**Kick-off: six-axis arm for coffee kiosks**

We supply builders of unattended coffee kiosks. They want a six-axis collaborative arm that carries a paper cup from the machine to the hatch and tilts it for latte art, in view of the customer. They bolt it into their own counters, so it must arrive complete with a cup gripper. We plan 1,500 a year. It is a middle-priced product: cost counts, but a stopped kiosk costs our customers more.

**Work**
- Payload 2 kg at the tool flange, gripper and full cup included. Working radius 625 mm. Every joint 135°/s.
- It returns to a taught pose within 0.1 mm.
- Base and wrist joints turn at least 300° each way, and the elbow bends at least 140° each way.
- Cups have rims of 80 to 86 mm, and measure 74 to 80 mm just under the rim.

**Fitting in**
- The foot drops into a 130 mm square opening in the counter, onto four M6 threads on a 120 mm circle, one toward each corner. The fitter reaches them only from above.
- The arm with its gripper weighs 13 kg at most, so that one person can lift it in.
- Tool face to ISO 9409-1-50-4-M6. Tools get 24 V and RS485 from an eight-pin M8 socket.
- Our control box stays as it is: 48 V DC, 250 W at most, CAN, and two separate stop lines.

**Surroundings**
- Steam, splashed milk and daily wiping: IP54. Nothing may hang between foot and wrist for a cloth or a sleeve to catch.
- Staff reach in while it is powered. Either stop line alone must take the torque off and hold the arm where it is, in a category 3 structure to ISO 13849-1.
- A technician must be able to change any joint's drive electronics with the arm still bolted down.

Processes and suppliers are open.

---

**What the full cup asks of each joint**

The reach fixes the links. I take 280 mm from shoulder to elbow, 225 mm from elbow to wrist and 120 mm across the wrist, which makes 625 mm. The cup's centre will sit about 240 mm in front of J5: 88 mm to the flange, 10 for an adapter, 81 for a gripper and 61 to the cup.

For the worst case I put all 2 kg there and stretch the arm out level. My mass budget is 3.3 kg for the upper arm, 1.8 for the forearm, 1.1 and 1.0 for the two wrist housings and 0.5 for the tool end, drives included. Beyond J4 the moments are 0.45 kg·m along J5 and 0.51 along J6, together 0.68.

- J4: 0.68 × 9.81 = 6.7 N·m
- J3: (1.8 × 0.13 + 4.6 × 0.225 + 0.68) × 9.81 = 19 N·m
- J2: (3.3 × 0.14 + 1.8 × 0.41 + 4.6 × 0.505 + 0.68) × 9.81 = 41 N·m
- J5: 0.51 × 9.81 = 5 N·m

**Two sizes of joint**

A planetary gearbox is cheaper, but one arcminute of backlash is 0.18 mm at 625 mm, already over the 0.1 mm. So I buy strain wave units, which have no backlash and bring their own crossed roller output bearing.

One size for all six joints would be simplest. But a large gear, motor and brake weigh about 0.54 kg more than a small set. Three of them in the wrist add 0.54 × (0.505 + 0.53 + 0.625) × 9.81 = 9 N·m at J2, which then needs 50. Small sets throughout fail at the elbow. So J1 to J3 get size 17, and J4 to J6 size 11.

The large motor's air gap is 33.2 mm across and 22 long. At 16 kPa, which I take as the limit for a closed, uncooled motor, it gives 0.6 N·m. Less 0.04 for the shaft seal, through 121:1 at 72%, that is 49 N·m, and I rate the joint at 48, with 70 peak. The small motor gives 0.12 × 101 × 0.7 = 8.5 N·m, with 11 peak. At 135°/s the motors turn at 2,720 and 2,270 rpm.

Spring-applied brakes sit on the motor shafts. They hold 0.8 × 121 = 97 N·m and 0.2 × 101 = 20 N·m, well over the static loads. The output screws must survive that in a stop. At 2.6 kN a screw and 0.15 friction, sixteen M3 on 54 mm hold 168 N·m, and six on 37 mm hold 43. The eight M3 on 74 mm that fix a large cartridge in its casting hold 115.

**Cables through the middle**

Outside cables would wrap round the arm within one turn and catch every cloth. So each motor shaft is hollow, and a thin tube fixed to the output runs back through it, with a bore of 10 mm in the large joints and 8 in the small. Power, CAN and, as far as the last drive board, both stop lines pass through as loose, finely stranded wires, held on both sides of the joint. At J1, 360° over 230 mm is 1,570°/m of twist; at J6, over 124 mm, it is 2,900.

The tube also brings the output angle to the rear, where one ring-shaped board reads both motor and output. The motor's ring is read by light and the output's by magnet, so neither disturbs the other.

I build each joint as a cartridge, run it in on the bench and push it into its casting from the seam. Building the gear and motor straight into the arm saves a housing, but the stator is bonded in, so a bad motor then scraps a painted casting.

**Arms that open and still don't twist**

The large gear is 80 mm across. With 5 mm of wall round it the upper arm is 90 mm wide at the shoulder; the wrist's 62 mm gear leads to 70 mm. Upper arm and forearm lie side by side, not in a fork, so the elbow could fold to 156°. There J4's axis would still be 118 mm from J2's and 92 mm from the upper arm's middle line, each against 45 + 35 mm of housings. But the 92 − 80 = 12 mm left between wrist 1 and the upper arm can crush the fingers of staff who reach in. So the controller must end the elbow's travel at 140°, which leaves 225 × sin 40° − 80 = 65 mm; the model still allows 156°.

Each board must be reachable, so every link from the shoulder to wrist 2 has a removable cover. A plain open trough is too soft, though. With the tool turned sideways, 2 kg at 240 mm twists the upper arm with 4.7 N·m. A 5 mm trough has a torsion constant near 5,500 mm⁴, so about 520 N·m/rad over 280 mm, and the cup sinks 2.2 mm. A 4 mm deck cast in under the cover closes the section and raises that to some 50,000 N·m/rad. The deck stops short of the joints, which takes some of it away.

That deck settles the process. A mill can't reach under it, and pressure casting would wash out the sand core that forms it. At 1,500 a year I choose gravity die casting in A356 round sand cores, for the base, shoulder, both arms and both wrist housings. The cores leave through the joint bores and cover openings. Machined faces carry 1.5 mm of stock, and both joints of an arm are machined in one clamping, so their axes stay parallel.

The covers are ABS mouldings with a 2.6 mm wall. They stand on small feet that leave 0.7 mm for a 1 mm foam gasket, so screw torque doesn't decide the squeeze. Each turning seam has a nitrile lip running on the output bearing's rim.

Motor housings, end shields and encoder hubs are turned from 6061, shafts and output flanges from C45. Motors, gears, brakes, bearings, encoder rings and gripper are bought.

**Foot, tool and cup**

The foot is 118 mm square and flares up into the round neck. Four 12 mm pockets let M6 cap screws in from above. At the other end a board behind the ISO flange makes 24 V and RS485 for the M8 socket.

The gripper moves two acetal fingers that wrap past the middle of the cup. Their mouth is 61 mm wide around an 80 mm cup and opens to 88. They close on down to a 70 mm bore, so the 74 mm cup is squeezed too.

**Building and mending it**

J2 and J3 go into the upper arm first, then the shoulder onto J2, J1 into the shoulder and the base onto J1 from below. Forearm and wrists follow outward. Wires are plugged and tied before the covers close.

Boards come out through the covers. Cartridges are less kind: to change J2 or J5, the cartridge in the next casting, J1 or J6, comes out first. I accept that for closed, slim housings.

**Check against the brief**

- Payload: static torque met at every joint, 41 of 48 N·m at J2 and 6.7 of 8.5 at J4. J2 is the tight one: only 7 N·m of its continuous rating is left for acceleration, and the second brakes asked for below take up to (0.127 × 0.28 + 0.057 × (0.505 + 0.53 + 0.625)) × 9.81 = 1.3 of that. Its gear has full life at a mean of 31 N·m; I estimate 22 in normal work, to be tested. The life of J4's smaller gear has still to be worked out. The tilting load on the output bearings must be checked with the gear supplier.
- Radius: met, 625 mm.
- Speed: to be tested. J2, J3 and J4 all lifting at full load and speed take about 219 W before motor losses. With those, 15 W for the brakes and 12 for the gripper they pass 250 W, so the control box must limit such moves. The large motors also give back up to 43 V of the 48 at that speed, which leaves little to drive current: the speed under load must be worked out from the winding's data, and fewer turns chosen if it falls short.
- Pose within 0.1 mm: to be tested.
- Travel: met, ±360° at base and wrist and ±140° at the elbow. There are no hard stops; the controller must count the turns, end the elbow's travel and bar the poses in which the arm would meet itself or the counter. With the wrist turned inward as drawn, wrist 2 would meet the upper arm at about 135°, so the full 140° needs J4 turned away. Within that travel J4 can still swing the wrist into the gap beside the upper arm, J5 the gripper against the forearm, and the elbow wrist 2 against the upper arm, so the controller must also bar turns of J3, J4 and J5 that leave less than 25 mm for fingers. A hand needs 100 mm by ISO 13854, so the controller must also keep the squeeze within the limits of ISO/TS 15066, which has to be measured.
- Cups: met for 74 to 80 mm under the rim. An 86 mm rim has only 1 mm a side if it passes at finger height, so the fingers must go in below it. The 50 N grip is still to be tried on a full cup.
- Mass: 11.65 kg with the gripper by estimate, but the second brakes add up to 3 × 0.127 + 3 × 0.057 = 0.55 kg and their longer housings more, so the 13 kg must be checked again.
- Foot: met, 118 mm in the 130 mm opening, bolted on 120 mm.
- Tool face and supply: met, four M6 on 50 mm, RS485 and 24 V at the gripper's 0.5 A.
- Control box: not shown to suit. The arm needs 48 V at 0.4 A on one stop line and 24 V on the other; whether the box gives that, and can set the limits above, must be asked.
- IP54: gaskets and seals are in place on the arm, to be tested. The gripper shows none, so its supplier must state its rating.
- Nothing hanging between foot and wrist: met. Outside are only the supply cable at the foot and the gripper's short lead, beyond the wrist. The wires' twisting life is to be tested.
- Stop: one line alone feeds brakes and gate drivers, the other holds open the switching signals, so either takes the torque off and closes the brakes. For taking the torque off, that is a category 3 structure; its performance level must be proved together with the box. For holding the arm, category 3 is missed: each joint has a single brake, so one worn or greasy disc lets that joint sink. Before release every joint needs a second spring-applied brake, switched apart from the first so that each can be tested alone. Both must be weaker than the present one, yet each able to hold its joint, since two of 97 N·m would put 194 on cartridge screws that hold 115. That makes the cartridges heavier and about a brake's 11 mm longer, so housings and covers must grow with them, and J2's load, the arm's mass and power and the current on the brakes' stop line have to be worked out again. The model doesn't have these changes yet: it still has one brake in each joint, with housings and covers to suit.
- Electronics changed in place: met by the layout for all six drive boards, though in the shoulder and wrist 1 one board screw lies below the rim and needs a short angled key. The encoder readers' pin-outs must be checked against their data sheets before boards are ordered.
- Cost: not costed; quotes for 1,500 a year are needed before release.

design.py (build123d, millimetres) builds the pieces and their assembly, and ends with product, the parts list, where each made piece names the folder of its shop programs. Its other words: bodies: what moves as one, the first standing still; joins: how the copies of a body hold; joints: a tree, each at 0 in the pose drawn; couples: gears, screws, belts and cables; order: each copy with the way it comes from, and how far; show: about six seconds of the product at work; stands: false if it is held, hung or bolted down; mounted: what a wall, door or bench holds; carries: the load of its use; yearly: how many are made in a year; spec: the ratings, loads, sizes and flows of such a product; drives: what moves each axis; tools: tool points with their payload; harnesses: wires and cables with their ends, holds and runs, cut to length. Part 1 of 3:

FILE: design.py
"""Six-axis collaborative arm for a coffee kiosk: 2 kg, 625 mm, with a cup gripper."""

import math
from collections import namedtuple
from dataclasses import dataclass
from functools import cache

from build123d import *


# ---------------------------------------------------------------- axes
SHOULDER_HEIGHT, UPPER_ARM, FOREARM = 223.4, 280, 225
WRIST_OFFSET, WRIST_DROP, FLANGE_REACH = 117.5, 120, 88
J1_SEAM = 134.5  # above the foot
J2_SEAM, J3_SEAM = 64, 46  # beside J1; the seam of J4 lies in the plane of J3's
J5_SEAM = 64.5  # below J4
J6_SEAM = 46  # in front of J5
SEAM_GAP = 0.8
BASE_R, ELBOW_R, WRIST_R = 45, 43, 35
BASE_TURN = 74  # of a corner of the foot
POSE = {"J1": -29, "J2": 14, "J3": 99.5, "J4": 66.5, "J5": -17, "J6": 0}
TRAVEL = {"J1": 360, "J2": 180, "J3": 156, "J4": 360, "J5": 360, "J6": 360}
SPEED, PAYLOAD = 135, 2

# ---------------------------------------------------------------- castings and covers
WALL, BASE_WALL, TEE_WALL, COVER_WALL = 5, 6.5, 3.5, 2.6
STOCK = 1.5  # on the machined faces of castings
PRINT = 25  # length of the core prints
LEAD_IN = 0.5
EDGE_BREAK = 0.3  # on the rims and seams of both arms, which are too long to be tumbled; drawn sharp
LEDGE_T, LEDGE_TAP, BACK_FACE, SPOT_FACE = 8, 11.5, 3, 4  # the ledges are tapped right through
DOWEL_L, WASHER_T = 8, 0.5
BOSS_D, BOSS_TAP = 8.4, 8  # for the M3 cover screws
WELL_D = 6
END_SLOT, END_WELL_D = 0.6, 6.3  # the middle screws locate a long cover; at its ends the holes are so much longer, and the wells' floors so wide
NOTCH_W, NOTCH_SILL = 3, 1  # the two wells at the forearm's wrist graze the skin: their lips end in a land so far over the seat
SEAM_LEAN = 3  # degrees, where a cover's seam runs along the pull of its mould
GATE_W, GATE_T = 6, 1.6  # the covers' edge gates, 60% of the wall deep
MARK_D, MARK_DEPTH, MARK_L = 1.5, 0.4, 4  # the zero marks at the seams
COVER_GAP, COVER_FOOT = 0.7, 5.6  # the covers stand on feet round their screws
GASKET, FLOOR_GAP = 1, 0.8  # as cut; foam is squeezed by 30%, and the rubber over the floor plate by 20%
LIP_SEAT, LIP_FLOOR, LIP_SQUEEZE = 1.5, -5.3, 0.2  # of the seam seals: their seat beyond the output bearing, its floor, and the lip
RIB, RIB_HEIGHT, HAUNCH = 3.5, 18, 3
DECK_T, DECK_DROP, DECK_END, DECK_RIM = 4, 2, 16, 8  # a cast deck under the cover closes each arm into a tube

Arm = namedtuple("Arm", "length r1 r2 step belly waist back blend corner rim floor screws clips ribs flutes notched", defaults=[False])
UPPER = Arm(UPPER_ARM, BASE_R, ELBOW_R, J3_SEAM - J2_SEAM, belly=19, waist=57, back=96, blend=18, corner=32, rim=62, floor=6,
            screws=[(-38, 0), (22, 32), (22, -32), (150, 32), (150, -32), (305, 27), (305, -27)], clips=[(95, 0), (185, 0)], ribs=[95, 150, 185],
            flutes=[[(-8, 27), (90, 29), (165, 28), (245, 23)], [(-22, 20), (90, 20), (170, 19), (262, 11)], [(-25, 12), (80, 12), (150, 10), (222, 9)],
                    [(-20, 3), (45, 4), (100, 2), (160, 0)], [(5, -9), (90, -8), (150, -11), (230, -16)], [(-10, -19), (85, -20), (180, -22), (272, -27)]])
FORE = Arm(FOREARM, ELBOW_R, WRIST_R, 0, belly=24.5, waist=52, back=88, blend=12, corner=27, rim=56, floor=6, notched=True,
           screws=[(-35, 0), (14, 33), (14, -33), (121, 29), (121, -29), (245, 22.5), (245, -22.5)], clips=[(80, 0), (160, 0)], ribs=[80, 121, 160],
           flutes=[[(25, -25), (100, -22), (170, -19), (240, -14)], [(-12, -22), (55, -15), (120, -7), (215, -4)], [(-10, -9), (55, -3), (120, 4), (225, 6)],
                   [(-10, 8), (55, 13), (120, 15), (235, 14)]])
Knee = namedtuple("Knee", "r neck leg blend rim skirt floor screws flutes hooked", defaults=[False])
SHOULDER = Knee(BASE_R, J2_SEAM, SHOULDER_HEIGHT - J1_SEAM, blend=8, rim=2, skirt=44, floor=10, screws=[(-8, 37), (-8, -37), (24, 38), (24, -38)],
                flutes=[[(x, side * y) for x, y in line] for side in (1, -1)
                        for line in ([(-27, 21), (-12, 27), (10, 28), (38, 28)], [(-35, 12), (-14, 17), (10, 18), (40, 18)], [(-38, 3), (-14, 6), (10, 7), (40, 7)])])
WRIST = Knee(WRIST_R, WRIST_OFFSET - J3_SEAM, J5_SEAM, blend=6, rim=2, skirt=36, floor=6, screws=[(-19, 20), (-19, -20)], hooked=True,
             flutes=[[(x, side * y) for x, y in line] for side in (1, -1)
                     for line in ([(-13, 16), (0, 18), (15, 18), (33, 18)], [(-28, 3), (-10, 6), (10, 6), (33, 6)])])
FLUTE_WIDTH, FLUTE_DEPTH = 7, 0.7
CATCH_R, CATCH_X, CATCH_H, CATCH_GROOVE, CATCH_ARC = 28.7, 37, 1.1, 2, 28  # a lip under the arch of wrist 1: its bore, its back and the groove behind it
HOOK_T, HOOK_BARB, HOOK_TIP, HOOK_PLAY, HOOK_ARC = 2.3, 0.8, 1.6, 0.03, 24  # the cover's skirt hooks behind that lip
HOOK_TILT = 3  # the cover is hooked in at this angle, and swung down

TEE_NECK = WRIST_DROP - J5_SEAM
TEE_LENGTH, TEE_TAIL_R, TEE_EDGE, TEE_BLEND = 106, 33.9, 6, 8
TEE_BELLY, TEE_WAIST, TEE_CAP = 26, -5, 93  # the cover's seam: where the belly begins, its height, and where the cap begins
TEE_SCREWS, TEE_FLOOR = [(14, 14), (14, -14)], 6  # under the keypad carrier
TEE_FLUTES = [[(38, side * y), (85, side * y)] for side in (1, -1) for y in (10, 17, 23)]  # z and y, on the belly
TAB_X, TAB_W, TAB_END, BELLY_SCREW_Z, BELLY_SCREW_X = -31.5, 10, 37, 32, -33.7  # a screw from below draws the belly onto its gasket
KEYPAD_D, KEYPAD_T, KEYPAD_SINK, KEYPAD_HOLE = 50, 1, 0.6, 14
CARRIER_T, CARRIER_WALL = 1.5, 2.2  # the keypad carrier, and the cap under it

FOOT_HALF, FOOT_FULL = 59, 0.95
FOOT_SKIRT = 10  # stands in a cut-out of the counter
FLARE = [(34, 49, 0.66), (52, BASE_R, None), (100, BASE_R, None)]  # height, half width, fullness
FOOT_PCD, FOOT_HOLE, POCKET_D, POCKET_FLOOR = 120, 6.6, 12, 16  # the pockets' floors seat an M6 cap screw all round
FOOT_T, FOOT_BORE = 11, 80
PLATE_D, PLATE_T, PLATE_PCD, PLATE_SEAT = 98, 2, 89, 5
INLET_Z, INLET_FACE, INLET_TURN, INLET_PAD, INLET_DEPTH = 48, 45, 45, 25, 10
LUG_R, LUG_Z, EARTH_TURN, CLIP_TURN = 33, 24, 135, 225  # two lugs in the foot, for the earth screw and a cable clip
BAND_H, BAND_T = 5.5, 1.2

# ---------------------------------------------------------------- tool end, measured forward from the seam of J6
TOOL_R, TOOL_END, TOOL_ROOM = 34.5, 35, 50
FLANGE_FACE = FLANGE_REACH - J6_SEAM
FLANGE_D, FLANGE_T, FLANGE_PCD, FLANGE_RECESS, FLANGE_RECESS_DEPTH = 63, 9, 50, 31.5, 6  # ISO 9409-1-50-4-M6
FLANGE_SCREW_PCD, FLANGE_DOWEL_TURN = 55.5, 180
PIN_D, PIN_HEAD, PIN_SHANK, PIN_LAND = 6, 5, 7, 1.5  # the adapter's diamond pin
O_RING_BORE, O_RING_CORD, O_RING_GROOVE = 60, 1, 0.75  # behind the tool flange
SOCKET_Z, SOCKET_PAD, PAD_START, SOCKET_DEPTH = 28, 32.5, 21, 7
PLUG_H, PLUG_L, PLUG_TURN, LEAD_RELIEF, LEAD_D = 15, 22, 206, 14, 4
TAG_AT, TAG_COLLAR, TAG_L, TAG_W, TAG_T = 50, 8, 33, 15, 0.3  # the flag label on the gripper's lead
TOOL_BOARD_D, TOOL_BOARD_HOLE, TOOL_BOARD_PCD, TOOL_PILLAR = 48, 14, 40, 5
TOOL_PLUG_R, TOOL_PLUG_TURNS = 18, (26, 240)
TIE_R, TIE_TURN, TIE_HOLE, TIE_PITCH = 11, -22, 2.8, 6  # two holes in the tool board take a cable tie
ADAPTER_T, ADAPTER_SPIGOT, ADAPTER_SPIGOT_H = 10, 38, 9
GRIPPER_ROUND, GRIPPER_TAPER, GRIPPER_CASE, GRIPPER_GUIDE, GRIPPER_TIP = 21, 36, 57, 71, 81
GRIPPER_HIGH, GRIPPER_FLAT, GRIPPER_SCREW_Z, GRIPPER_LEAD_Z = 43, 29, 4.5, 27
PINION_R, RACK_W, RACK_Z = 3, 2, 73.7
JAW_W, JAW_H, JAW_STROKE, JAW_SCREWS = 16, 34, 18.5, 23
CHEEK_T, CHEEK_H = 2.5, 9  # the guide's cheeks, over and under the jaws
JAW_HEAD_D, JAW_HEAD_H, JAW_HEAD_KEY = 4.5, 1, 1.5  # two screw heads on the end of each jaw
JAW_GAP, JAW_CLOSING = 11, 5  # on this cup; each jaw can close so much further, to a bore of 70, and so also squeezes a cup with an 80 mm rim
FINGER_ROOT, FINGER_H, FINGER_T, FINGER_REACH, FINGER_BLEND, FINGER_MOUTH = 13, 13, 6, 90, 5.5, 61
CUP_R, CUP_FOOT_R, CUP_H, CUP_RIM, CUP_CENTRE = 40, 30, 95, 3, 61

# ---------------------------------------------------------------- joint cartridges
BEARING_W, TUBE_BEARING_W, SEAL_W, SEAL_GAP, SPRING_W = 5, 4, 3, 0.15, 1
SNAP_T, SNAP_B, SNAP_PLAY, GROOVE_W, GROOVE_DEPTH = 1.2, 1.75, 0.03, 1.3, 0.4  # plain snap rings, types SW and SB
FACE_GROOVES = {1: (1.5, 0.75), 0.8: (1.1, 0.6)}  # width and depth for an O-ring of each cord, which they squeeze by a quarter
KEEPER_L, KEEPER_GRIP, SET_SCREW_L = 5, 0.9, 2.5  # M2 screws of the output flange and the encoders
PILLAR, PILLAR_TURNS, BOARD_T = 22, (60, 180, 300), 1.6
MOTOR_TURN, BRAKE_TURN = 120, 240  # where the leads come up
J2_CLOCK = -90  # its tall motor plug stands under the crown of the cover
BRAKE_SCREW_TURNS, BRAKE_SINK, BRAKE_LEAD = (30, 150, 270), 3, 5
LEAD_NOTCH, BOARD_NOTCH = 8, 4
PILLAR_STUD, RACE_THREAD, SHIELD_T = 6, 10, 3
BRIDGE_W, BRIDGE_T, BRIDGE_H, BRIDGE_INSET, BRIDGE_HEEL, BRIDGE_EAR, BRIDGE_HOLE = 4, 1, 11, 3, 3.7, 2.9, 3.2  # the cables are tied to it
BRIDGE_TIE = 3.6  # each tie, from its middle
CLIP_BORE, CLIP_REACH = 3.2, 6.5
KEYPAD_PLUG = (-12, 0)
# The motor is read by light and the output by a fine-pole magnet, so neither encoder sees the other.
CODE_GAP, CODE_T, CODE_W = 1.75, 2.25, 3.3  # the motor's code ring: under the board, thick and wide
NONIUS_GAP, NONIUS_T, NONIUS_COLLAR, NONIUS_POLES = 1.3, 1.6, 5.7, 64  # the output's ring, 0.4 under its reader
NONIUS_SLIDE, KEY_LANE = 0.7, 3  # it slides so far each way to set that gap; a lane between the bus plugs lets the key reach its screw


@dataclass(eq=False)
class Size:
    """One size of cartridge. z runs from the seam into the casting that holds it; the output lies at -z."""
    name: str
    ratio: int  # of the gear as sold; with its flexspline held, it gives one more
    gear_d: float
    race_d: float
    spline_d: float
    spline_w: float
    flex_d: float
    brim_t: float
    ring_front: float  # the output bearing stands this far out of its casting
    gear_end: float
    o_rings: tuple  # the bores of those on the circular spline and on the flexspline's brim
    cord: float
    ring_pcd: float
    ring_count: int
    ring_screw: float
    ring_lengths: tuple
    out_pcd: float
    out_count: int
    out_length: int
    flange_t: float
    wall_t: float
    pilot_d: float
    body_d: float
    stator_d: float
    stator_bore: float
    stator_w: float
    winding: float
    shaft_d: float
    bearing_d: float
    nest: float  # how far the rear bearing lies inside the winding
    brake_d: float
    brake_w: float
    brake_screw: float
    tube_d: float
    tube_bearing_d: float
    encoder_d: float
    pole: float  # on the outer track of the output encoder
    bus_plug: tuple  # its radius and angle on the board, with its tails outside the code ring; the second one mirrors it
    motor_plug: float  # its radius
    brake_plug: tuple  # its radius and angle

    def __post_init__(self):
        self.spline = self.ring_front - 1 - self.spline_w
        self.out_face = self.spline - self.flange_t
        self.wall_back = self.out_face - self.wall_t
        self.ledge = self.gear_end + 6.5
        self.ledge_end = self.ledge + LEDGE_T
        self.cam, self.cam_end = self.spline + 0.5, self.ring_front - 0.2
        self.shaft_front = self.cam - SNAP_T - 1.2
        self.front_bearing = self.gear_end - 6
        self.seal = self.front_bearing - SEAL_W - 2
        self.stator = self.gear_end + 2.5
        self.stator_end = self.stator + self.stator_w
        self.rear_bearing = self.stator_end - self.nest
        self.brake = self.rear_bearing + BEARING_W + SPRING_W + 1.5
        self.body_end = self.brake - SHIELD_T
        self.brake_pcd = self.brake_d - 2 * self.brake_screw - 1
        self.encoder = self.brake + self.brake_w + 0.4
        self.shaft_end = self.encoder + 2.6
        self.tube_bearing = self.shaft_end + 0.6
        self.board = self.brake + PILLAR
        self.code, self.code_bore = self.board - CODE_GAP - CODE_T, self.encoder_d + 1.4
        self.nonius = self.board - NONIUS_GAP - NONIUS_T
        self.collar_end = self.nonius + NONIUS_T + NONIUS_COLLAR
        self.tube_end = self.collar_end + NONIUS_SLIDE
        self.nose, self.tube_seat, self.spigot_d = self.out_face - 6, self.shaft_front - 0.5, self.tube_d - 0.6
        self.collar_d = self.spigot_d + 2 * SET_SCREW_L
        self.board_hole = self.collar_d + 1.2
        self.pillar_pcd = self.body_d - 7
        self.lead_r = self.stator_d / 2 - 3
        self.ring_turns = [(k + 0.5) * 360 / self.ring_count for k in range(self.ring_count)]
        self.short_turns = self.ring_turns[1::3]
        self.long_turns = [t for t in self.ring_turns if t not in self.short_turns]
        self.out_turns = [(k + 0.5) * 360 / self.out_count for k in range(self.out_count)]
        self.keeper_turns = [360 / self.out_count + t for t in (0, 180)]


LARGE = Size("Large", ratio=120, gear_d=80, race_d=63, spline_d=60, spline_w=7, flex_d=43, brim_t=3, ring_front=-6, gear_end=13, o_rings=(45, 66), cord=1,
             ring_pcd=74, ring_count=12, ring_screw=3, ring_lengths=(25, 35),
             out_pcd=54, out_count=16, out_length=25, flange_t=4, wall_t=6, pilot_d=44, body_d=66, stator_d=54, stator_bore=34, stator_w=30, winding=4,
             shaft_d=17, bearing_d=26, nest=2.5, brake_d=50, brake_w=11, brake_screw=2.5, tube_d=12,
             tube_bearing_d=18, encoder_d=34, pole=1.5, bus_plug=(24, 18.5), motor_plug=23.5, brake_plug=(23.5, BRAKE_TURN))  # size 17
SMALL = Size("Small", ratio=100, gear_d=62, race_d=47, spline_d=45, spline_w=5, flex_d=29, brim_t=2, ring_front=-3, gear_end=11, o_rings=(30, 50), cord=0.8,
             ring_pcd=56.5, ring_count=9, ring_screw=2.5, ring_lengths=(20, 30),
             out_pcd=37, out_count=6, out_length=20, flange_t=3, wall_t=5, pilot_d=28, body_d=50, stator_d=38, stator_bore=23, stator_w=20, winding=3.5,
             shaft_d=15, bearing_d=24, nest=-0.5, brake_d=36, brake_w=11, brake_screw=2, tube_d=10,
             tube_bearing_d=15, encoder_d=29, pole=1.28, bus_plug=(21, 22.5), motor_plug=16.5, brake_plug=(21, 220))  # size 11

PITCH = {2: 0.4, 2.5: 0.45, 3: 0.5, 4: 0.7, 6: 1, 8: 0.5, 16: 1.5}  # M8 and M16 are the fine threads of the sockets
TAP_ROOM = 1.6  # pitches of drilled hole under a thread
ROUND = 0.5523  # the fullness of a circle
UP, DOWN = (Align.CENTER, Align.CENTER, Align.MIN), (Align.CENTER, Align.CENTER, Align.MAX)
FLIP = Rot(180, 0, 0)


# ================================================================ features that many pieces share
def polar(d, turns, z=0):
    return [(d / 2 * math.cos(math.radians(t)), d / 2 * math.sin(math.radians(t)), z) for t in turns]


def chamfered(corners):
    """An outline of (r, z) points; a third number breaks that corner by so much."""
    points = []
    for before, (r, z, *size), after in zip(corners[-1:] + corners, corners, corners[1:] + corners[:1]):
        here = Vector(r, z)
        points += [tuple(here + (Vector(*p[:2]) - here).normalized() * size[0])[:2] for p in (before, after)] if size else [(r, z)]
    return points


def turned(corners):
    with BuildPart() as part:
        with BuildSketch(Plane.XZ):
            with BuildLine():
                Polyline(chamfered(corners), close=True)
            make_face()
        revolve(axis=Axis.Z)
    return part.part


def sleeve(inner_d, outer_d, z0, z1):
    return turned([(inner_d / 2, z0), (outer_d / 2, z0), (outer_d / 2, z1), (inner_d / 2, z1)])


Holes = namedtuple("Holes", "name kind d depth spots way")  # kind: drill, flat, ream or tap


def holes(name, kind, d, depth, spots, way, frame=Location()):
    """Like holes that start at spots and run along +z (way 1) or -z (way -1) of frame."""
    return Holes(name, kind, d, depth, [(frame * Pos(s)).position for s in spots], frame.z_axis.direction * way)


def first_drill(h):
    """Size and depth of the drill that comes before a tap or reamer."""
    if h.kind == "tap":
        return round(h.d - PITCH[h.d], 2), h.depth + TAP_ROOM * PITCH[h.d]
    return (round(h.d) - 0.2, h.depth + 0.6) if h.kind == "ream" else (round(h.d, 2), h.depth)


def drilled(table):
    """What drills, reamers and taps take away."""
    cuts = []
    for h in table:
        d, end = first_drill(h)
        r = d / 2
        step = [(r, h.depth), (r, end)] if end > h.depth else []
        tool = turned([(0, 0), (h.d / 2, 0), (h.d / 2, h.depth), *step, (0, end + (0 if h.kind == "flat" else 0.36 * r))])
        cuts += [Plane(spot, z_dir=h.way).location * tool for spot in h.spots]
    return cuts


# ================================================================ the skin
Section = namedtuple("Section", "inner middle outer half inner_full outer_full")  # three (x, z) points, the half width at the middle one, and how full each side is


def skin(stretches):
    """A smooth solid, symmetric about XZ. Each stretch runs from its first section to its last, steered by those between."""
    def quarter(s, side, outer):
        (x, z), (mx, mz), y, full = s.outer if outer else s.inner, s.middle, side * s.half, s.outer_full if outer else s.inner_full
        return [(mx, y, mz), (mx + full * (x - mx), y, mz + full * (z - mz)), (x, full * y, z), (x, 0, z)]

    quarters = [(side, outer) for side in (1, -1) for outer in (False, True)]
    faces = [Face.make_bezier_surface([quarter(s, *q) for s in stretch]) for stretch in stretches for q in quarters]
    faces += [Face(Wire([Edge.make_bezier(*quarter(s, *q)) for q in quarters])) for s in (stretches[0][0], stretches[-1][-1])]
    return Solid(Shell(faces)).fix()


def neck(x, z, r, way=1, full=None):
    return Section((x + way * r, z), (x, z), (x - way * r, z), r, full or ROUND, full or ROUND)


def taper(a, b):
    """From a to b, leaving and arriving parallel to X."""
    def at(share, like):
        return Section(*[(p[0] + share * (q[0] - p[0]), own[1]) for p, q, own in zip(a[:3], b[:3], like[:3])], *like[3:])

    return [a, at(0.15, a), at(0.5, b), b]


def bend(a, b, radii):
    """The square corner from a neck a to a span b, with these radii inside, along the widest line and outside."""
    def pull(leg, r):
        return math.copysign(min(max(1.17 * r - abs(leg) / 4, 0.05 * abs(leg)), 0.75 * abs(leg)), leg)

    rails = [[(x0, z0), (x0, z1 - pull(z1 - z0, r)), (x0, z1), (x0 + pull(x1 - x0, r), z1), (x1, z1)] for (x0, z0), (x1, z1), r in zip(a, b, radii)]
    return [Section(*points, *[u + share * (v - u) for u, v in zip(a[3:], b[3:])]) for *points, share in zip(*rails, (0, 0, 0.5, 1, 1))]


@cache
def arm_skin(length, wall=0):
    """Upper arm or forearm: x along the link, z from the first seam to the back of the cover. With wall, the room inside."""
    a = UPPER if length == UPPER_ARM else FORE

    def span(x, r):
        return Section((x, a.belly + wall), (x, a.waist), (x, a.back - wall), r - wall, 0.58, 0.62)

    first, last = neck(0, a.belly - a.blend, a.r1 - wall), neck(a.length, a.belly - a.blend, a.r2 - wall, -1)
    start, end = span(a.r1 + a.blend + 8, a.r1), span(a.length - a.r2 - a.blend - 8, a.r2)
    radii = (a.blend + wall, 12, a.corner - wall)
    return skin([[neck(0, -STOCK, first.half), first], bend(first, start, radii), taper(start, end), bend(last, end, radii)[::-1],
                 [last, neck(a.length, a.step - STOCK, last.half, -1)]])


def knee_skin(k, wall=0):
    """Shoulder or wrist 1, about the point where its axes meet: the leg along x, the neck along -z."""
    def leg(x):
        return Section((x, wall - k.r), (x, 0), (x, k.r - wall), k.r - wall, ROUND, ROUND)

    throat, hip = neck(0, -k.r - k.blend, k.r - wall), leg(k.r + k.blend)
    return skin([[neck(0, -k.neck - STOCK, k.r - wall), throat], bend(throat, hip, (k.blend + wall, 12, k.r - 4 - wall)), [hip, leg(k.leg + STOCK)]])


@cache
def tee_skin(wall=0):
    """Wrist 2: z from the seam of J6 to the rear, x toward J5."""
    with BuildPart() as tee:
        add(turned([(0, -STOCK), (WRIST_R - wall, -STOCK), (TEE_TAIL_R - wall, TEE_LENGTH - wall), (0, TEE_LENGTH - wall)]))
        fillet(tee.edges().sort_by(Axis.Z)[-1], TEE_EDGE - wall)
        with Locations(Plane((0, 0, J6_SEAM), x_dir=(0, 0, 1), z_dir=(1, 0, 0))):
            Cone(WRIST_R - 1.2 - wall, WRIST_R - wall, TEE_NECK + STOCK, align=UP)
        fillet(tee.edges().filter_by(GeomType.BSPLINE), TEE_BLEND + wall)
    return tee.part


def base_skin(wall=0):
    """A round neck that flares into a square foot, whose corners lie on X and Y."""
    skirt = [neck(0, z, FOOT_HALF - wall, full=FOOT_FULL) for z in (-STOCK, FOOT_SKIRT)]
    flare = [neck(0, z, half - wall, full=full) for z, half, full in FLARE]
    return skin([skirt, [skirt[1], *flare], [flare[-1], neck(0, J1_SEAM + STOCK, BASE_R - wall)]]).rotate(Axis.Z, 45)


def across(corners, radius):
    """A prism through a whole link, from an outline in XZ; its corners with a third entry are rounded."""
    with BuildPart() as prism:
        with BuildSketch(Plane.XZ) as side:
            with BuildLine():
                Polyline([c[:2] for c in corners], close=True)
            make_face()
            for x, z, grow in (c for c in corners if len(c) > 2):
                fillet(side.vertices().sort_by_distance((x, z, 0))[0], radius + grow)
        extrude(amount=BASE_R + PRINT, both=True)
    return prism.part


def arm_opening(a, lift, reach=PRINT):
    """The side of the seam on which the cover lies."""
    x0, x1 = -a.r1 - reach, a.length + a.r2 + reach
    return across([(x0, a.rim + lift), (x1, a.rim + lift), (x1, a.back + reach), (x0, a.back + reach)], 0)


def knee_opening(k, lift, reach=PRINT):
    far, slope = k.r + reach, math.tan(math.radians(SEAM_LEAN))
    return across([(-far, k.rim + lift), (k.skirt - lift - slope * k.r, k.rim + lift, -lift), (k.skirt - lift + slope * reach, far), (-far, far)], 13)


def tee_opening(lift, reach=PRINT):
    far, end, lean = WRIST_R + reach, TEE_LENGTH + reach, (TEE_CAP - TEE_BELLY) / 2 * math.tan(math.radians(SEAM_LEAN))
    return across([(-far, TEE_BELLY + lift), (TEE_WAIST - lean - lift, TEE_BELLY + lift, -lift),
                   (TEE_WAIST + lean - lift, TEE_CAP + lift, lift), (far, TEE_CAP + lift), (far, end), (-far, end)], 10)


# ================================================================ where the joints lie in their links
def leg_frame(k):
    return Plane((k.leg, 0, 0), x_dir=(0, 0, 1), z_dir=(-1, 0, 0)).location


Axle = namedtuple("Axle", "size holder seat turner socket")  # the link that holds the cartridge and the one on its output, each with the joint's place in it
JOINTS = {
    "J1": Axle(LARGE, "shoulder", leg_frame(SHOULDER), "base", Pos(0, 0, J1_SEAM)),
    "J2": Axle(LARGE, "upper arm", Rot(0, 0, J2_CLOCK), "shoulder", Pos(0, 0, -SHOULDER.neck) * FLIP),
    "J3": Axle(LARGE, "upper arm", Pos(UPPER_ARM, 0, UPPER.step) * Rot(0, 0, 180), "forearm", FLIP),
    "J4": Axle(SMALL, "forearm", Pos(FOREARM, 0, 0) * Rot(0, 0, 180), "wrist 1", Pos(0, 0, -WRIST.neck) * FLIP),
    "J5": Axle(SMALL, "wrist 1", leg_frame(WRIST), "wrist 2", Plane((TEE_NECK, 0, J6_SEAM), x_dir=(0, 0, 1), z_dir=(1, 0, 0)).location),
    "J6": Axle(SMALL, "wrist 2", Location(), "tool", FLIP),
}


MARKS = {"J1": (BASE_R, 90, 135), "J2": (BASE_R, -90 - J2_CLOCK, 90), "J3": (ELBOW_R, 90, -90),
         "J4": (WRIST_R, -90, 90), "J5": (WRIST_R, -90, 0)}  # radius, and angle on holder and turner


def zero_marks(link):
    """Short grooves on both sides of a seam, which meet at the joint's zero."""
    table = []
    for name, (r, held, turning) in MARKS.items():
        a, d = JOINTS[name], 2 * (r - MARK_DEPTH) + MARK_D
        if link == a.holder:
            table.append(holes("zero mark", "flat", MARK_D, MARK_L, polar(d, [held]), 1, a.seat))
        if link == a.turner != "base":
            table.append(holes("zero mark", "flat", MARK_D, MARK_L, polar(d, [turning], -SEAM_GAP), -1, a.socket))
    return table


def base_mark():
    """The base's zero mark lies under its band: the centres of the groove's two round ends."""
    r, _, turn = MARKS["J1"]
    top = J1_SEAM - SEAM_GAP - BAND_H - 1
    return [polar(2 * (r - MARK_DEPTH) + MARK_D, [turn], z)[0] for z in (top - MARK_L, top)]


def seats(link):
    return [(a.size, a.seat) for a in JOINTS.values() if a.holder == link]


def sockets(link):
    return [(a.size, a.socket) for a in JOINTS.values() if a.turner == link]


def seat_outline(j):
    """What is bored away for a cartridge: the seam face, the H7 seat of the output bearing, the ledge and the way for the motor."""
    r, way = j.gear_d / 2 + 0.01, j.body_d / 2 + 0.4
    return [(0, -5), (j.gear_d / 2 + 7, -5), (j.gear_d / 2 + 7, 0), (r, 0, LEAD_IN), (r, j.ledge), (way, j.ledge), (way, j.ledge_end + 1), (0, j.ledge_end + 1)]


def socket_outline(j):
    """What is bored away for an output flange: the seam face, the shroud with the seal's seat, the H7 pilot and the spot face under the screws."""
    r, seal, pilot, spot = j.gear_d / 2 + 0.5, j.gear_d / 2 + LIP_SEAT, j.pilot_d / 2, j.out_pcd / 2 + SPOT_FACE
    back = j.wall_back - BACK_FACE
    return [(0, 5), (j.gear_d / 2 + 7, 5), (j.gear_d / 2 + 7, -SEAM_GAP), (seal, -SEAM_GAP, 0.3), (seal, LIP_FLOOR), (r, LIP_FLOOR),
            (r, j.out_face), (pilot, j.out_face, LEAD_IN), (pilot, j.wall_back), (spot, j.wall_back), (spot, back), (0, back)]


def ledge_holes(link):
    return [holes("cartridge screws", "tap", j.ring_screw, LEDGE_TAP, polar(j.ring_pcd, j.long_turns, j.ledge), 1, at) for j, at in seats(link)]


def joint_holes(link):
    table = [holes("cartridge dowel", "ream", 3.02, DOWEL_L / 2 + 0.5, polar(j.ring_pcd, [0], j.ledge), 1, at) for j, at in seats(link)]
    for j, at in sockets(link):
        table += [holes("output screws", "drill", 3.4, j.wall_t + 1, polar(j.out_pcd, j.out_turns, j.out_face), -1, at),
                  holes("output dowel", "ream", 3.03, j.flange_t + 0.3, polar(j.out_pcd, [0], j.out_face), -1, at)]
    return table


Core = namedtuple("Core", "sand prints")


def flange_wall(j):
    """The wall for an output flange, which thickens at its back where it meets the link's own wall."""
    r, back = j.gear_d / 2, j.wall_back - STOCK
    return turned([(0, 5), (r + 8, 5), (r + 8, back - HAUNCH), (r + 0.7, back - HAUNCH), (r - HAUNCH - 0.7, back), (0, back)])


def cored(link, room, inside, opening):
    """The sand core of a link: its room less ledges, flange walls, bosses and ribs, with a print at every opening."""
    prints = []
    for j, at in seats(link):
        r, way, end = j.gear_d / 2 - STOCK, j.body_d / 2 + 0.6, j.tube_end + 4
        prints.append(at * turned([(0, -PRINT), (r + 9, -PRINT), (r + 9, 0.2 - STOCK), (r, 0.2 - STOCK), (r, j.ledge - STOCK, 1.2),
                                   (way - STOCK, j.ledge - STOCK), (way - STOCK, j.ledge_end - 1), (way, j.ledge_end - 1), (way, end), (0, end)]))
    for j, at in sockets(link):
        r, pilot, end = j.gear_d / 2 - STOCK, j.pilot_d / 2 - STOCK, j.wall_back - 4
        prints.append(at * turned([(0, PRINT), (r + 9, PRINT), (r + 9, STOCK - SEAM_GAP), (r, STOCK - SEAM_GAP), (r, j.out_face + STOCK, 1.2),
                                   (pilot, j.out_face + STOCK), (pilot, end), (0, end)]))
    ledges = [at * sleeve(0, j.gear_d + 6, -5, j.ledge_end) for j, at in seats(link)]
    walls = [at * flange_wall(j) for j, at in sockets(link)]
    with BuildPart() as core:
        add(room)
        for feature in ledges + walls + inside:
            add(feature, mode=Mode.SUBTRACT)
        for feature in prints + [opening]:
            add(feature)
    return Core(core.part, prints + [opening])


def boss(x, y, toward, z0, z1, d=BOSS_D):
    """A screw boss along z, with a web to the wall that lies toward that angle."""
    with BuildPart() as post:
        with BuildSketch(Plane.XY.offset(z0)):
            with Locations(Pos(x, y) * Rot(0, 0, toward)):
                SlotCenterPoint((10, 0), (0, 0), d)
        extrude(amount=z1 - z0)
    return post.part


def outward(x, y, length):
    """The angle at which the wall lies nearest, in a link whose axes stand at 0 and length."""
    return math.degrees(math.atan2(y, x - min(max(x, 0), length)))


def bored(link, casting, table):
    """A casting after the mill: seats, sockets and holes."""
    with BuildPart() as part:
        add(casting)
        add([at * turned(seat_outline(j)) for j, at in seats(link)] + [at * turned(socket_outline(j)) for j, at in sockets(link)], mode=Mode.SUBTRACT)
        add(drilled(ledge_holes(link) + joint_holes(link) + zero_marks(link) + table), mode=Mode.SUBTRACT)
    return part.part


# ================================================================ castings
INLET = Rot(0, 0, INLET_TURN) * Plane((INLET_FACE, 0, INLET_Z), x_dir=(0, 1, 0), z_dir=(1, 0, 0)).location
BASE_HOLES = [
    holes("bolt pockets", "flat", POCKET_D, 40, polar(FOOT_PCD, range(0, 360, 90), POCKET_FLOOR + 40), -1),
    holes("foot bolts", "drill", FOOT_HOLE, POCKET_FLOOR + 1, polar(FOOT_PCD, range(0, 360, 90)), 1),
    holes("foot dowels", "ream", 5, 6, polar(FOOT_PCD - 4, (20, 200)), 1),
    holes("floor plate screws", "tap", 3, FOOT_T - PLATE_SEAT + 1, polar(PLATE_PCD, range(45, 360, 90), PLATE_SEAT), 1),
    holes("faces of the lugs", "flat", 13, 1, polar(2 * LUG_R, [EARTH_TURN, CLIP_TURN], LUG_Z - 1), 1),
    holes("earth screw", "tap", 4, 10, polar(2 * LUG_R, [EARTH_TURN], LUG_Z), 1),
    holes("clip screw", "tap", 3, 9.5, polar(2 * LUG_R, [CLIP_TURN], LUG_Z), 1),
    holes("socket spot face", "flat", INLET_PAD, 8, [(0, 0, 8)], -1, INLET),
    holes("socket thread", "tap", 16, 11, [(0, 0, 0)], -1, INLET),
]


@cache
def base_core():
    inside = [sleeve(0, 3 * FOOT_HALF, -5, FOOT_T), INLET * sleeve(0, INLET_PAD + 3, -7, 8)]
    inside += [boss(x, y, outward(x, y, 0), 0, 70, POCKET_D + 8) for x, y, _ in polar(FOOT_PCD, range(0, 360, 90))]
    inside += [boss(x, y, outward(x, y, 0), LUG_Z - 1, LUG_Z + 8, 12) for x, y, _ in polar(2 * LUG_R, [EARTH_TURN, CLIP_TURN])]
    return cored("base", base_skin(BASE_WALL), inside, sleeve(0, FOOT_BORE, -PRINT, FOOT_T + 1))


def make_base():
    top = J1_SEAM - SEAM_GAP
    with BuildPart() as base:
        add(base_skin())
        add(base_core().sand, mode=Mode.SUBTRACT)
        Cylinder(2 * FOOT_HALF, 5, align=DOWN, mode=Mode.SUBTRACT)
        Cylinder(PLATE_D / 2 + 0.3, PLATE_SEAT, align=UP, mode=Mode.SUBTRACT)
        add(sleeve(2 * (BASE_R - BAND_T), 3 * BASE_R, top - BAND_H, top + 5), mode=Mode.SUBTRACT)
        with BuildSketch(Plane(base_mark()[0], x_dir=(0, 0, 1), z_dir=(-1, -1, 0))):
            SlotCenterPoint((MARK_L / 2, 0), (0, 0), MARK_D)
            split(bisect_by=Plane.XZ)
        revolve(axis=Axis(base_mark()[0], (0, 0, 1)), mode=Mode.SUBTRACT)
    return bored("base", base.part, BASE_HOLES)


def knee_holes(k):
    return [holes("cover screws", "tap", 3, BOSS_TAP, [(x, y, k.rim) for x, y in k.screws], -1)]


def under_arch(corners, arc):
    """An outline of (x, r) points, swung through arc about the leg's axis, at the crown of the seam."""
    with BuildPart() as sector:
        with BuildSketch(Plane.XZ.rotated((-arc / 2, 0, 0))):
            with BuildLine():
                Polyline(chamfered(corners), close=True)
            make_face()
        revolve(axis=Axis.X, revolution_arc=arc)
    return sector.part


def knee_core(link, k):
    inside = [boss(x, y, outward(x, y, k.leg), k.rim - 13, k.rim + 3) for x, y in k.screws]
    if k.hooked:
        x0, x1 = k.skirt - WALL, k.skirt + WALL
        inside.append(under_arch([(x0, CATCH_R - STOCK), (x1, CATCH_R - STOCK), (x1, k.r), (x0, k.r)], CATCH_ARC))
    return cored(link, knee_skin(k, WALL), inside, knee_opening(k, STOCK))


def knee_casting(link, k):
    with BuildPart() as casting:
        add(knee_skin(k))
        add(knee_core(link, k).sand, mode=Mode.SUBTRACT)
        add(knee_opening(k, 0), mode=Mode.SUBTRACT)
        if k.hooked:
            with Locations(Plane.YZ.offset(CATCH_X)):
                Cylinder(CATCH_R, CATCH_GROOVE, align=DOWN, mode=Mode.SUBTRACT)
                Cylinder(CATCH_R + CATCH_H, CATCH_GROOVE, align=UP, mode=Mode.SUBTRACT)
    return bored(link, casting.part, knee_holes(k))


def make_shoulder():
    return knee_casting("shoulder", SHOULDER)


def make_wrist_1():
    return knee_casting("wrist 1", WRIST)


def arm_holes(a):
    return [holes("cover and clip screws", "tap", 3, BOSS_TAP, [(x, y, a.rim) for x, y in a.screws + a.clips], -1)]


def arm_core(link, a):
    with BuildPart() as ribs:
        with Locations([(x, 0, a.belly) for x in a.ribs]):
            Box(RIB, 2 * a.r1, RIB_HEIGHT, align=UP)
        with Locations([(x, y, a.belly + 1) for x, y in a.clips]):
            Cylinder(BOSS_D / 2, a.rim - a.belly + 2, align=UP)
    with BuildPart() as deck:
        with BuildSketch(Plane.XY.offset(a.rim - DECK_DROP)):
            with Locations((a.length / 2, 0)):
                Rectangle(a.length - 2 * DECK_END, 2 * a.r1)
            for x, r in ((0, a.r1), (a.length, a.r2)):
                with Locations((x, 0)):
                    Circle(r - DECK_RIM, mode=Mode.SUBTRACT)
        extrude(amount=-DECK_T)
    bosses = [boss(x, y, outward(x, y, a.length), a.belly + 5, a.rim + 3) for x, y in a.screws]
    return cored(link, arm_skin(a.length, WALL), [ribs.part, deck.part, *bosses], arm_opening(a, STOCK))


def arm_casting(link, a):
    with BuildPart() as casting:
        add(arm_skin(a.length))
        add(arm_core(link, a).sand, mode=Mode.SUBTRACT)
        add(arm_opening(a, 0), mode=Mode.SUBTRACT)
    return bored(link, casting.part, arm_holes(a))


def make_upper_arm():
    return arm_casting("upper arm", UPPER)


def make_forearm():
    return arm_casting("forearm", FORE)


BELLY_SCREW = Plane((BELLY_SCREW_X, 0, BELLY_SCREW_Z), x_dir=(0, 1, 0), z_dir=(-1, 0, 0)).location
CARRIER_SEAT = TEE_LENGTH - KEYPAD_SINK - CARRIER_T
TEE_HOLES = [holes("cover screws", "tap", 3, BOSS_TAP, [(x, y, TEE_CAP) for x, y in TEE_SCREWS], -1),
             holes("belly screw", "tap", 3, BOSS_TAP, [(0, 0, BELLY_SCREW_X - TAB_X)], -1, BELLY_SCREW)]


def tee_tab(stock=0):
    """It reaches from the ledge under the cover's belly, and takes the belly screw."""
    with BuildPart() as tab:
        with Locations((TAB_X - stock, 0, TAB_END)):
            Box(TAB_W, TAB_W + 2 * stock, TAB_END - SMALL.ledge, align=(Align.MIN, Align.CENTER, Align.MAX))
    return tab.part


def tee_core():
    bosses = [boss(x, y, outward(x, y, 0), TEE_CAP - 7, TEE_CAP + 3) for x, y in TEE_SCREWS]
    return cored("wrist 2", tee_skin(TEE_WALL), [*bosses, tee_tab(1)], tee_opening(STOCK) - tee_tab(1))


def make_wrist_2():
    with BuildPart() as casting:
        add(tee_skin())
        add(tee_core().sand, mode=Mode.SUBTRACT)
        add(tee_opening(0) - tee_tab(), mode=Mode.SUBTRACT)
    return bored("wrist 2", casting.part, TEE_HOLES)


# ================================================================ covers
def flute(body, line):
    """A shallow scoop in the back of body: a crease along line that fades out sideways and at both ends."""
    path, blades = Edge.make_spline([Vector(p) for p in line]), []
    side = math.copysign(1, path.position_at(0.5).Y)
    for k in range(9):
        x, y, _ = path.position_at(k / 8)
        point, normal = max(body.find_intersection_points(Axis((x, y + 0.01, 0), (0, 0, 1))), key=lambda hit: hit[0].Z)
        along = Vector(0, normal.Z, -normal.Y).normalized() * side
        depth = (FLUTE_DEPTH + 0.3) * math.sin(math.pi * k / 8) ** 0.7 - 0.3
        root = point - normal * depth
        blades.append(Wire.make_polygon([root, root + along * 1.5 * FLUTE_WIDTH + normal * 0.2, root + (normal - along) * 2]))
    return Solid.make_loft(blades)


Cover = namedtuple("Cover", "outside room opening")


def slotted_well(rim, seat):
    """A screw well whose hole is a slot along the arm, for the moulding's shrinkage and its growth in the warm."""
    with BuildPart() as well:
        with BuildSketch(Plane.XY.offset(seat)):
            SlotCenterToCenter(END_SLOT, 3.7)
        extrude(amount=rim - 1 - seat, taper=0.6)
        add(turned([(0, seat), (END_WELL_D / 2, seat), (WELL_D / 2 + 0.5, seat + 30), (0, seat + 30)]))
    return well.part


def cover_faces(outer, inner, opening, screws, rim, floor, flutes=(), recesses=(), pads=(), slotted=()):
    """Both sides of a moulded cover: the outside with its flutes and screw wells, and the room with its bosses. rim: where the bosses stand on the casting."""
    seat = rim + floor
    well = turned([(0, rim - 1), (1.65, rim - 1), (1.8, seat), (WELL_D / 2, seat), (WELL_D / 2 + 0.5, seat + 30), (0, seat + 30)])
    post = turned([(0, rim - 1), (BOSS_D / 2 - 0.3, rim - 1), (BOSS_D / 2 + 0.9, rim + 45), (0, rim + 45)])
    wells = [Pos(x, y) * (slotted_well(rim, seat) if (x, y) in slotted else well) for x, y in screws]
    with BuildPart() as outside:
        add(outer)
        for cut in [flute(outer, line) for line in flutes] + wells + list(recesses):
            add(cut, mode=Mode.SUBTRACT)
    with BuildPart() as room:
        add(inner)
        for feature in [Pos(x, y) * post for x, y in screws] + list(pads):
            add(feature, mode=Mode.SUBTRACT)
    with BuildPart() as side:
        add(opening)
        with Locations([(x, y, rim) for x, y in screws]):
            Cylinder(COVER_FOOT / 2, 2 * COVER_GAP, align=UP)
    return Cover(outside.part, room.part, side.part)


def well_notch(a, x, y):
    """Opens a screw well toward the skin, where its lip would run out as a fin."""
    with BuildPart() as notch:
        with BuildSketch(Plane.XY.offset(a.rim + a.floor + NOTCH_SILL)):
            with Locations(Pos(x, y) * Rot(0, 0, outward(x, y, a.length))):
                SlotCenterPoint((WELL_D / 2, 0), (0, 0), NOTCH_W)
        extrude(amount=2 * WELL_D, taper=-5)
    return notch.part


def arm_cover(a):
    notches = [well_notch(a, x, y) for x, y in a.screws if a.notched and x > a.length]
    return cover_faces(arm_skin(a.length), arm_skin(a.length, COVER_WALL), arm_opening(a, COVER_GAP), a.screws, a.rim, a.floor, a.flutes, notches,
                       slotted=[(x, y) for x, y in a.screws if not a.r1 < x < a.length - a.r2])


def hook_faces(k):
    """The hook as a block under the skirt, and the recess that leaves its tongue and barb. The tongue holds the rim on the gasket, and the barb the arch."""
    skirt, tongue, back, tip, far = k.skirt - COVER_GAP - 0.2, CATCH_R - HOOK_PLAY, CATCH_X + HOOK_PLAY, CATCH_X + HOOK_TIP, k.r + PRINT
    under, crest = tongue - HOOK_T, CATCH_R + HOOK_BARB
    block = [(skirt - HOOK_T, under, 1), (tip, under, 0.3), (tip + 1, far), (skirt - HOOK_T - 1, far)]
    recess = [(skirt + 0.1, tongue, 0.2), (back, tongue), (back, crest), (tip - HOOK_BARB, crest), (tip + HOOK_BARB, CATCH_R - HOOK_BARB),
              (tip + HOOK_BARB, k.r + 1), (skirt, k.r + 1)]
    return [under_arch(block, HOOK_ARC)], [under_arch(recess, CATCH_ARC)]


def knee_cover(k):
    blocks, recesses = hook_faces(k) if k.hooked else ([], [])
    return cover_faces(knee_skin(k), knee_skin(k, COVER_WALL), knee_opening(k, COVER_GAP) + blocks, k.screws, k.rim, k.floor, k.flutes, recesses, blocks)

def tee_cover():
    r, under, belly_up = KEYPAD_D / 2 + 0.2, CARRIER_SEAT - CARRIER_WALL, Rot(0, 90, 0)
    keypad = turned([(0, under), (KEYPAD_HOLE / 2, under), (KEYPAD_HOLE / 2, CARRIER_SEAT, LEAD_IN), (r, CARRIER_SEAT), (r, TEE_LENGTH + 1), (0, TEE_LENGTH + 1)])
    well = BELLY_SCREW * turned([(0, -3), (1.7, -3), (1.8, 0), (WELL_D / 2, 0), (WELL_D / 2 + 0.2, 2), (0, 2)])
    flutes = [belly_up.inverse() * flute(belly_up * tee_skin(), line) for line in TEE_FLUTES]
    cap_pad = turned([(0, under), (r, under), (r + 3, TEE_LENGTH - 2), (0, TEE_LENGTH - 2)])
    tab_pad = across([(-WRIST_R, 0), (TAB_X - 0.01 * TAB_END, 0), (TAB_X + 0.01 * (TEE_LENGTH - TAB_END), TEE_LENGTH), (-WRIST_R, TEE_LENGTH)], 0)
    return cover_faces(tee_skin(), tee_skin(COVER_WALL), tee_opening(COVER_GAP), TEE_SCREWS, TEE_CAP, TEE_FLOOR,
                       recesses=[keypad, well, *flutes], pads=[cap_pad, tab_pad])


def carrier_outline():
    """A soft disc under the keypad. Its barbed neck seals the cap's hole, and pulls out to free the cover screws.."""
    bore, neck_r, under, top = KEYPAD_HOLE / 2 - 1.5, KEYPAD_HOLE / 2 + 0.2, CARRIER_SEAT - CARRIER_WALL, CARRIER_SEAT + CARRIER_T
    return [(bore, under - 1.5), (neck_r - 0.5, under - 1.5), (neck_r + 0.4, under - 0.3), (neck_r, under), (neck_r, CARRIER_SEAT),
            (KEYPAD_D / 2, CARRIER_SEAT), (KEYPAD_D / 2, top), (bore, top)]


def make_keypad_carrier():
    return turned(carrier_outline())


def moulded(cover, rim=None):
    """With rim, it has a flat land there at its tip, where the gate is cut off."""
    with BuildPart() as shell:
        add(cover.outside)
        add(cover.opening, mode=Mode.INTERSECT)
        add(cover.room, mode=Mode.SUBTRACT)
        if rim:
            with Locations((shell.part.bounding_box().min.X - 0.05, 0, rim + COVER_GAP)):
                Box(1.5, GATE_W, GATE_T, align=(Align.MIN, Align.CENTER, Align.MIN))
    return shell.part


def make_shoulder_cover():
    return moulded(knee_cover(SHOULDER), SHOULDER.rim)


def make_upper_arm_cover():
    return moulded(arm_cover(UPPER), UPPER.rim)


def make_forearm_cover():
    return moulded(arm_cover(FORE), FORE.rim)


def make_wrist_1_cover():
    return moulded(knee_cover(WRIST), WRIST.rim)


def make_wrist_2_cover():
    return moulded(tee_cover())


def bent_gasket(outer, inner, opening):
    """A self-adhesive frame of closed-cell foam, which follows a cover's rim round its bends. Drawn as cut."""
    with BuildPart() as gasket:
        add(opening(0))
        add(opening(GASKET), mode=Mode.SUBTRACT)
        add(outer, mode=Mode.INTERSECT)
        add(inner, mode=Mode.SUBTRACT)
    return gasket.part


def make_knee_gasket(k):
    return bent_gasket(knee_skin(k, 0.4), knee_skin(k, COVER_WALL), lambda lift: knee_opening(k, lift))


def make_wrist_2_gasket():
    with BuildPart() as gasket:
        add(bent_gasket(tee_skin(0.4), tee_skin(COVER_WALL), tee_opening))
        with Locations((WRIST_R, 0, TEE_CAP)):  # cut open to be laid round two bends; its ends butt
            Box(WRIST_R, 0.1, 4 * GASKET, mode=Mode.SUBTRACT)
    return gasket.part


def make_gasket(a):
    """Closed-cell foam on the rim of an arm, with an eye round each foot of the cover. Drawn as cut."""
    at = Plane.XY.offset(a.rim)
    outer, inner = (section(Part() + arm_skin(a.length, wall), at).face().translate((0, 0, -a.rim)) for wall in (0.4, WALL + 0.2))
    with BuildPart() as gasket:
        with BuildSketch():
            add(outer)
            add(inner, mode=Mode.SUBTRACT)
            with Locations([Pos(x, y) * Rot(0, 0, outward(x, y, a.length)) for x, y in a.screws]):
                SlotCenterPoint((10, 0), (0, 0), 10)
                Circle(COVER_FOOT / 2 + 0.2, mode=Mode.SUBTRACT)
            add(outer, mode=Mode.INTERSECT)
        extrude(amount=GASKET)
    return gasket.part


def seam_seal_outline(j):
    """A rubber ring, bonded in the shroud. Its lip runs on the ground rim of the output bearing, whatever the width of the seam. Drawn as moulded."""
    r, heel, lip = j.gear_d / 2, LIP_FLOOR + 1.7, -SEAM_GAP - 0.8
    return [(r + 0.5, LIP_FLOOR), (r + LIP_SEAT - 0.02, LIP_FLOOR), (r + LIP_SEAT - 0.02, heel), (r + 0.6, lip + 0.3), (r - LIP_SQUEEZE, lip), (r + 0.5, heel)]


def make_seam_seal(j):
    return turned(seam_seal_outline(j))


def band_outline(r):
    return [(r - BAND_T + 0.18, 0), (r + 0.2, 0), (r + 0.1, BAND_H), (r - BAND_T + 0.1, BAND_H)]


def make_band(r):
    return turned(band_outline(r))


def make_floor_plate():
    with BuildPart() as plate:
        with BuildSketch():
            Circle(PLATE_D / 2)
            with PolarLocations(PLATE_PCD / 2, 4, 45):
                Circle(1.7, mode=Mode.SUBTRACT)
        extrude(amount=PLATE_T)
    return plate.part


def make_floor_gasket():
    """Drawn as cut."""
    with BuildPart() as gasket:
        with BuildSketch():
            Circle(PLATE_D / 2)
            Circle(FOOT_BORE / 2, mode=Mode.SUBTRACT)
            with PolarLocations(PLATE_PCD / 2, 4, 45):
                Circle(1.7, mode=Mode.SUBTRACT)
        extrude(amount=GASKET)
    return gasket.part


# ================================================================ cartridge: made pieces, in the frame of their joint
Groove = namedtuple("Groove", "d face way inside")  # for a snap ring: the seat's size, the face that it holds, and to which side of that it lies


def groove_span(g):
    far = g.face + g.way * (SNAP_T + SNAP_PLAY)
    return sorted((far, far - g.way * GROOVE_W))


def turned_and_drilled(outline, table, grooves=()):
    with BuildPart() as part:
        add(turned(outline))
        add(drilled(table) + [sleeve(g.d - 2 * GROOVE_DEPTH, g.d + 2 * GROOVE_DEPTH, *groove_span(g)) for g in grooves], mode=Mode.SUBTRACT)
    return part.part


def snap_grooves(j):
    """Wave generator and front bearing lie between shoulders and snap rings, which take the gear's thrust both ways: 83 N at most."""
    return {"cam ring": Groove(j.shaft_d - 1, j.cam, -1, False), "shaft ring": Groove(j.shaft_d, j.front_bearing, -1, False),
            "bore ring": Groove(j.bearing_d, j.front_bearing + BEARING_W, 1, True)}


def grooves_in(j, inside):
    return [g for g in snap_grooves(j).values() if g.inside == inside]


FaceSeal = namedtuple("FaceSeal", "bore face way")  # the O-ring's size, the face that it seals, and to which side of that its groove lies


def gear_seals(j):
    """Two O-rings shut the gear's grease in, inside both circles of screws. The joints within the gear unit come sealed."""
    return {"spline O-ring": FaceSeal(j.o_rings[0], j.spline, -1), "brim O-ring": FaceSeal(j.o_rings[1], j.gear_end, 1)}


def face_grooved(blank, j, name):
    seal, (width, depth) = gear_seals(j)[name], FACE_GROOVES[j.cord]
    with BuildPart() as part:
        add(blank)
        with BuildSketch(Plane.XY.offset(seal.face)):
            Circle((seal.bore + j.cord + width) / 2)
            Circle((seal.bore + j.cord - width) / 2, mode=Mode.SUBTRACT)
        extrude(amount=seal.way * depth, mode=Mode.SUBTRACT)
    return part.part


def motor_housing_outline(j):
    """The hub carries seal and front bearing inside the flexspline; the pilot centres its brim."""
    seal, bearing, stator, hub, pilot = j.shaft_d / 2 + 3, j.bearing_d / 2 + 0.005, j.stator_d / 2 + 0.02, j.bearing_d / 2 + 1.5, j.race_d / 2 + 1
    stack = j.stator + j.winding
    return [(seal, j.seal, 0.3), (hub, j.seal, 0.3), (hub, j.gear_end - 1), (pilot, j.gear_end - 1, 0.3),
            (pilot, j.gear_end), (j.gear_d / 2 - 0.1, j.gear_end, 0.3),
            (j.gear_d / 2 - 0.1, j.ledge, LEAD_IN), (j.body_d / 2, j.ledge), (j.body_d / 2, j.body_end, LEAD_IN),
            (stator, j.body_end, LEAD_IN), (stator, stack), (stator - 0.7, stack), (stator - 0.7, j.stator - 0.5),
            (bearing, j.stator - 0.5, 0.3), (bearing, j.front_bearing), (seal - 0.5, j.front_bearing), (seal - 0.5, j.seal + SEAL_W), (seal, j.seal + SEAL_W)]


def motor_housing_holes(j):
    return [holes("cartridge screws", "drill", j.ring_screw + 0.4, 7.5, polar(j.ring_pcd, j.long_turns, j.gear_end), 1),
            holes("gear screws", "tap", j.ring_screw, 7.5, polar(j.ring_pcd, j.short_turns, j.gear_end), 1),
            holes("cartridge dowel", "ream", 2.98, 7.5, polar(j.ring_pcd, [0], j.gear_end), 1),
            holes("pillars", "tap", 2.5, 5, polar(j.pillar_pcd, PILLAR_TURNS, j.body_end), -1)]


def make_motor_housing(j):
    return face_grooved(turned_and_drilled(motor_housing_outline(j), motor_housing_holes(j), grooves_in(j, True)), j, "brim O-ring")


def gap_seal_outline(j):
    """In the wrist, where a lip would take a third of the motor's torque, a narrow gap keeps the grease from the sealed bearing."""
    bore, rim = j.shaft_d / 2 + SEAL_GAP, j.shaft_d / 2 + 3.02
    return [(bore, 0), (rim, 0), (rim, SEAL_W, 0.3), (bore, SEAL_W, 0.2)]


def make_gap_seal(j):
    return turned(gap_seal_outline(j))


def end_shield_outline(j):
    bearing, lip, spigot, floor = j.bearing_d / 2 + 0.01, j.shaft_d / 2 + 1, j.stator_d / 2, j.brake - 1.5
    hub = [(bearing, j.rear_bearing, 0.3), (bearing + 2, j.rear_bearing, 0.3),
           (bearing + 2, j.stator_end + 0.5)] if j.nest > 0 else [(bearing, j.rear_bearing, 0.3)]
    return [*hub, (spigot, j.stator_end + 0.5, 0.3), (spigot, j.body_end), (j.body_d / 2, j.body_end, 0.3),
            (j.body_d / 2, j.brake, 0.3), (lip, j.brake, 0.3), (lip, floor), (bearing, floor)]


def end_shield_holes(j):
    return [holes("pillars", "drill", 2.9, SHIELD_T + 1, polar(j.pillar_pcd, PILLAR_TURNS, j.brake), -1),
            holes("brake screws", "tap", j.brake_screw, j.brake - j.stator_end + 0.5, polar(j.brake_pcd, BRAKE_SCREW_TURNS, j.brake), -1)]


def lead_notch(r, turn):
    """The way for a motor's leads, open to the rim."""
    with BuildSketch() as notch:
        with Locations(Rot(0, 0, turn)):
            SlotCenterPoint((r + 10, 0), (r, 0), LEAD_NOTCH)
    return notch.sketch


def make_end_shield(j):
    with BuildPart() as shield:
        add(turned_and_drilled(end_shield_outline(j), end_shield_holes(j)))
        extrude(lead_notch(j.lead_r + 1.5, MOTOR_TURN), amount=j.brake, mode=Mode.SUBTRACT)
    return shield.part


def shaft_journals(j):
    """Size, from and to, of what is ground: the wave generator's seat, the seal's track, the k5 seats of the two bearings, and the encoder hub's seat."""
    end, track, seat, step, tail = j.shaft_d - 1.01, j.shaft_d - 0.04, j.shaft_d + 0.01, j.front_bearing - 0.5, j.brake - 0.5
    return [(end, j.shaft_front, j.cam_end), (track, j.cam_end, step), (seat, step, j.front_bearing + BEARING_W), (seat, j.rear_bearing, tail),
            (end, tail, j.shaft_end)]


def motor_shaft_outline(j, stock=0):
    """stock: on the journals, before they are ground."""
    r, bore = j.shaft_d / 2, j.tube_d / 2 + 0.5
    _, (track, _, step), (seat, _, shoulder), _, (end, tail, _) = [(round(d) / 2 + stock if stock else d / 2, z0, z1) for d, z0, z1 in shaft_journals(j)]
    return [(bore, j.shaft_front, 0.2), (end, j.shaft_front, 0.3), (end, j.cam_end), (track, j.cam_end, 0.2), (track, step), (seat, step), (seat, shoulder),
            (r + 1.2, shoulder), (r + 1.2, shoulder + 4), (r + 2.2, shoulder + 4), (r + 2.2, j.stator + j.winding), (r + 1.2, j.stator + j.winding),
            (r + 1.2, j.rear_bearing, 0.3), (seat, j.rear_bearing), (seat, tail, 0.2), (end, tail), (end, j.shaft_end, 0.2), (bore, j.shaft_end, 0.2)]


def shaft_flats(j):
    """From and to, of the flats that drive the wave generator, and the brake disc and encoder hub."""
    return [(j.shaft_front, j.cam_end), (j.brake + 1, j.shaft_end)]


def make_motor_shaft(j):
    with BuildPart() as shaft:
        add(turned_and_drilled(motor_shaft_outline(j), [], grooves_in(j, False)))
        for z0, z1 in shaft_flats(j):
            with Locations([(0, side * (j.shaft_d / 2 + 1), z0) for side in (1, -1)]):
                Box(j.shaft_d, 4, z1 - z0, align=UP, mode=Mode.SUBTRACT)
    return shaft.part


def set_screw_place(r, z):
    """Of a set screw whose tip bears at r on +Y."""
    return Plane((0, r + SET_SCREW_L, z), x_dir=(1, 0, 0), z_dir=(0, 1, 0)).location


def hub_screw(j):
    return set_screw_place(j.shaft_d / 2 - 1, j.encoder + 1.5)


def collar_screw(j):
    """It stands above the board, and faces the lane on +X."""
    return Rot(0, 0, -90) * set_screw_place(j.spigot_d / 2 - 0.01, j.collar_end - 1.5)
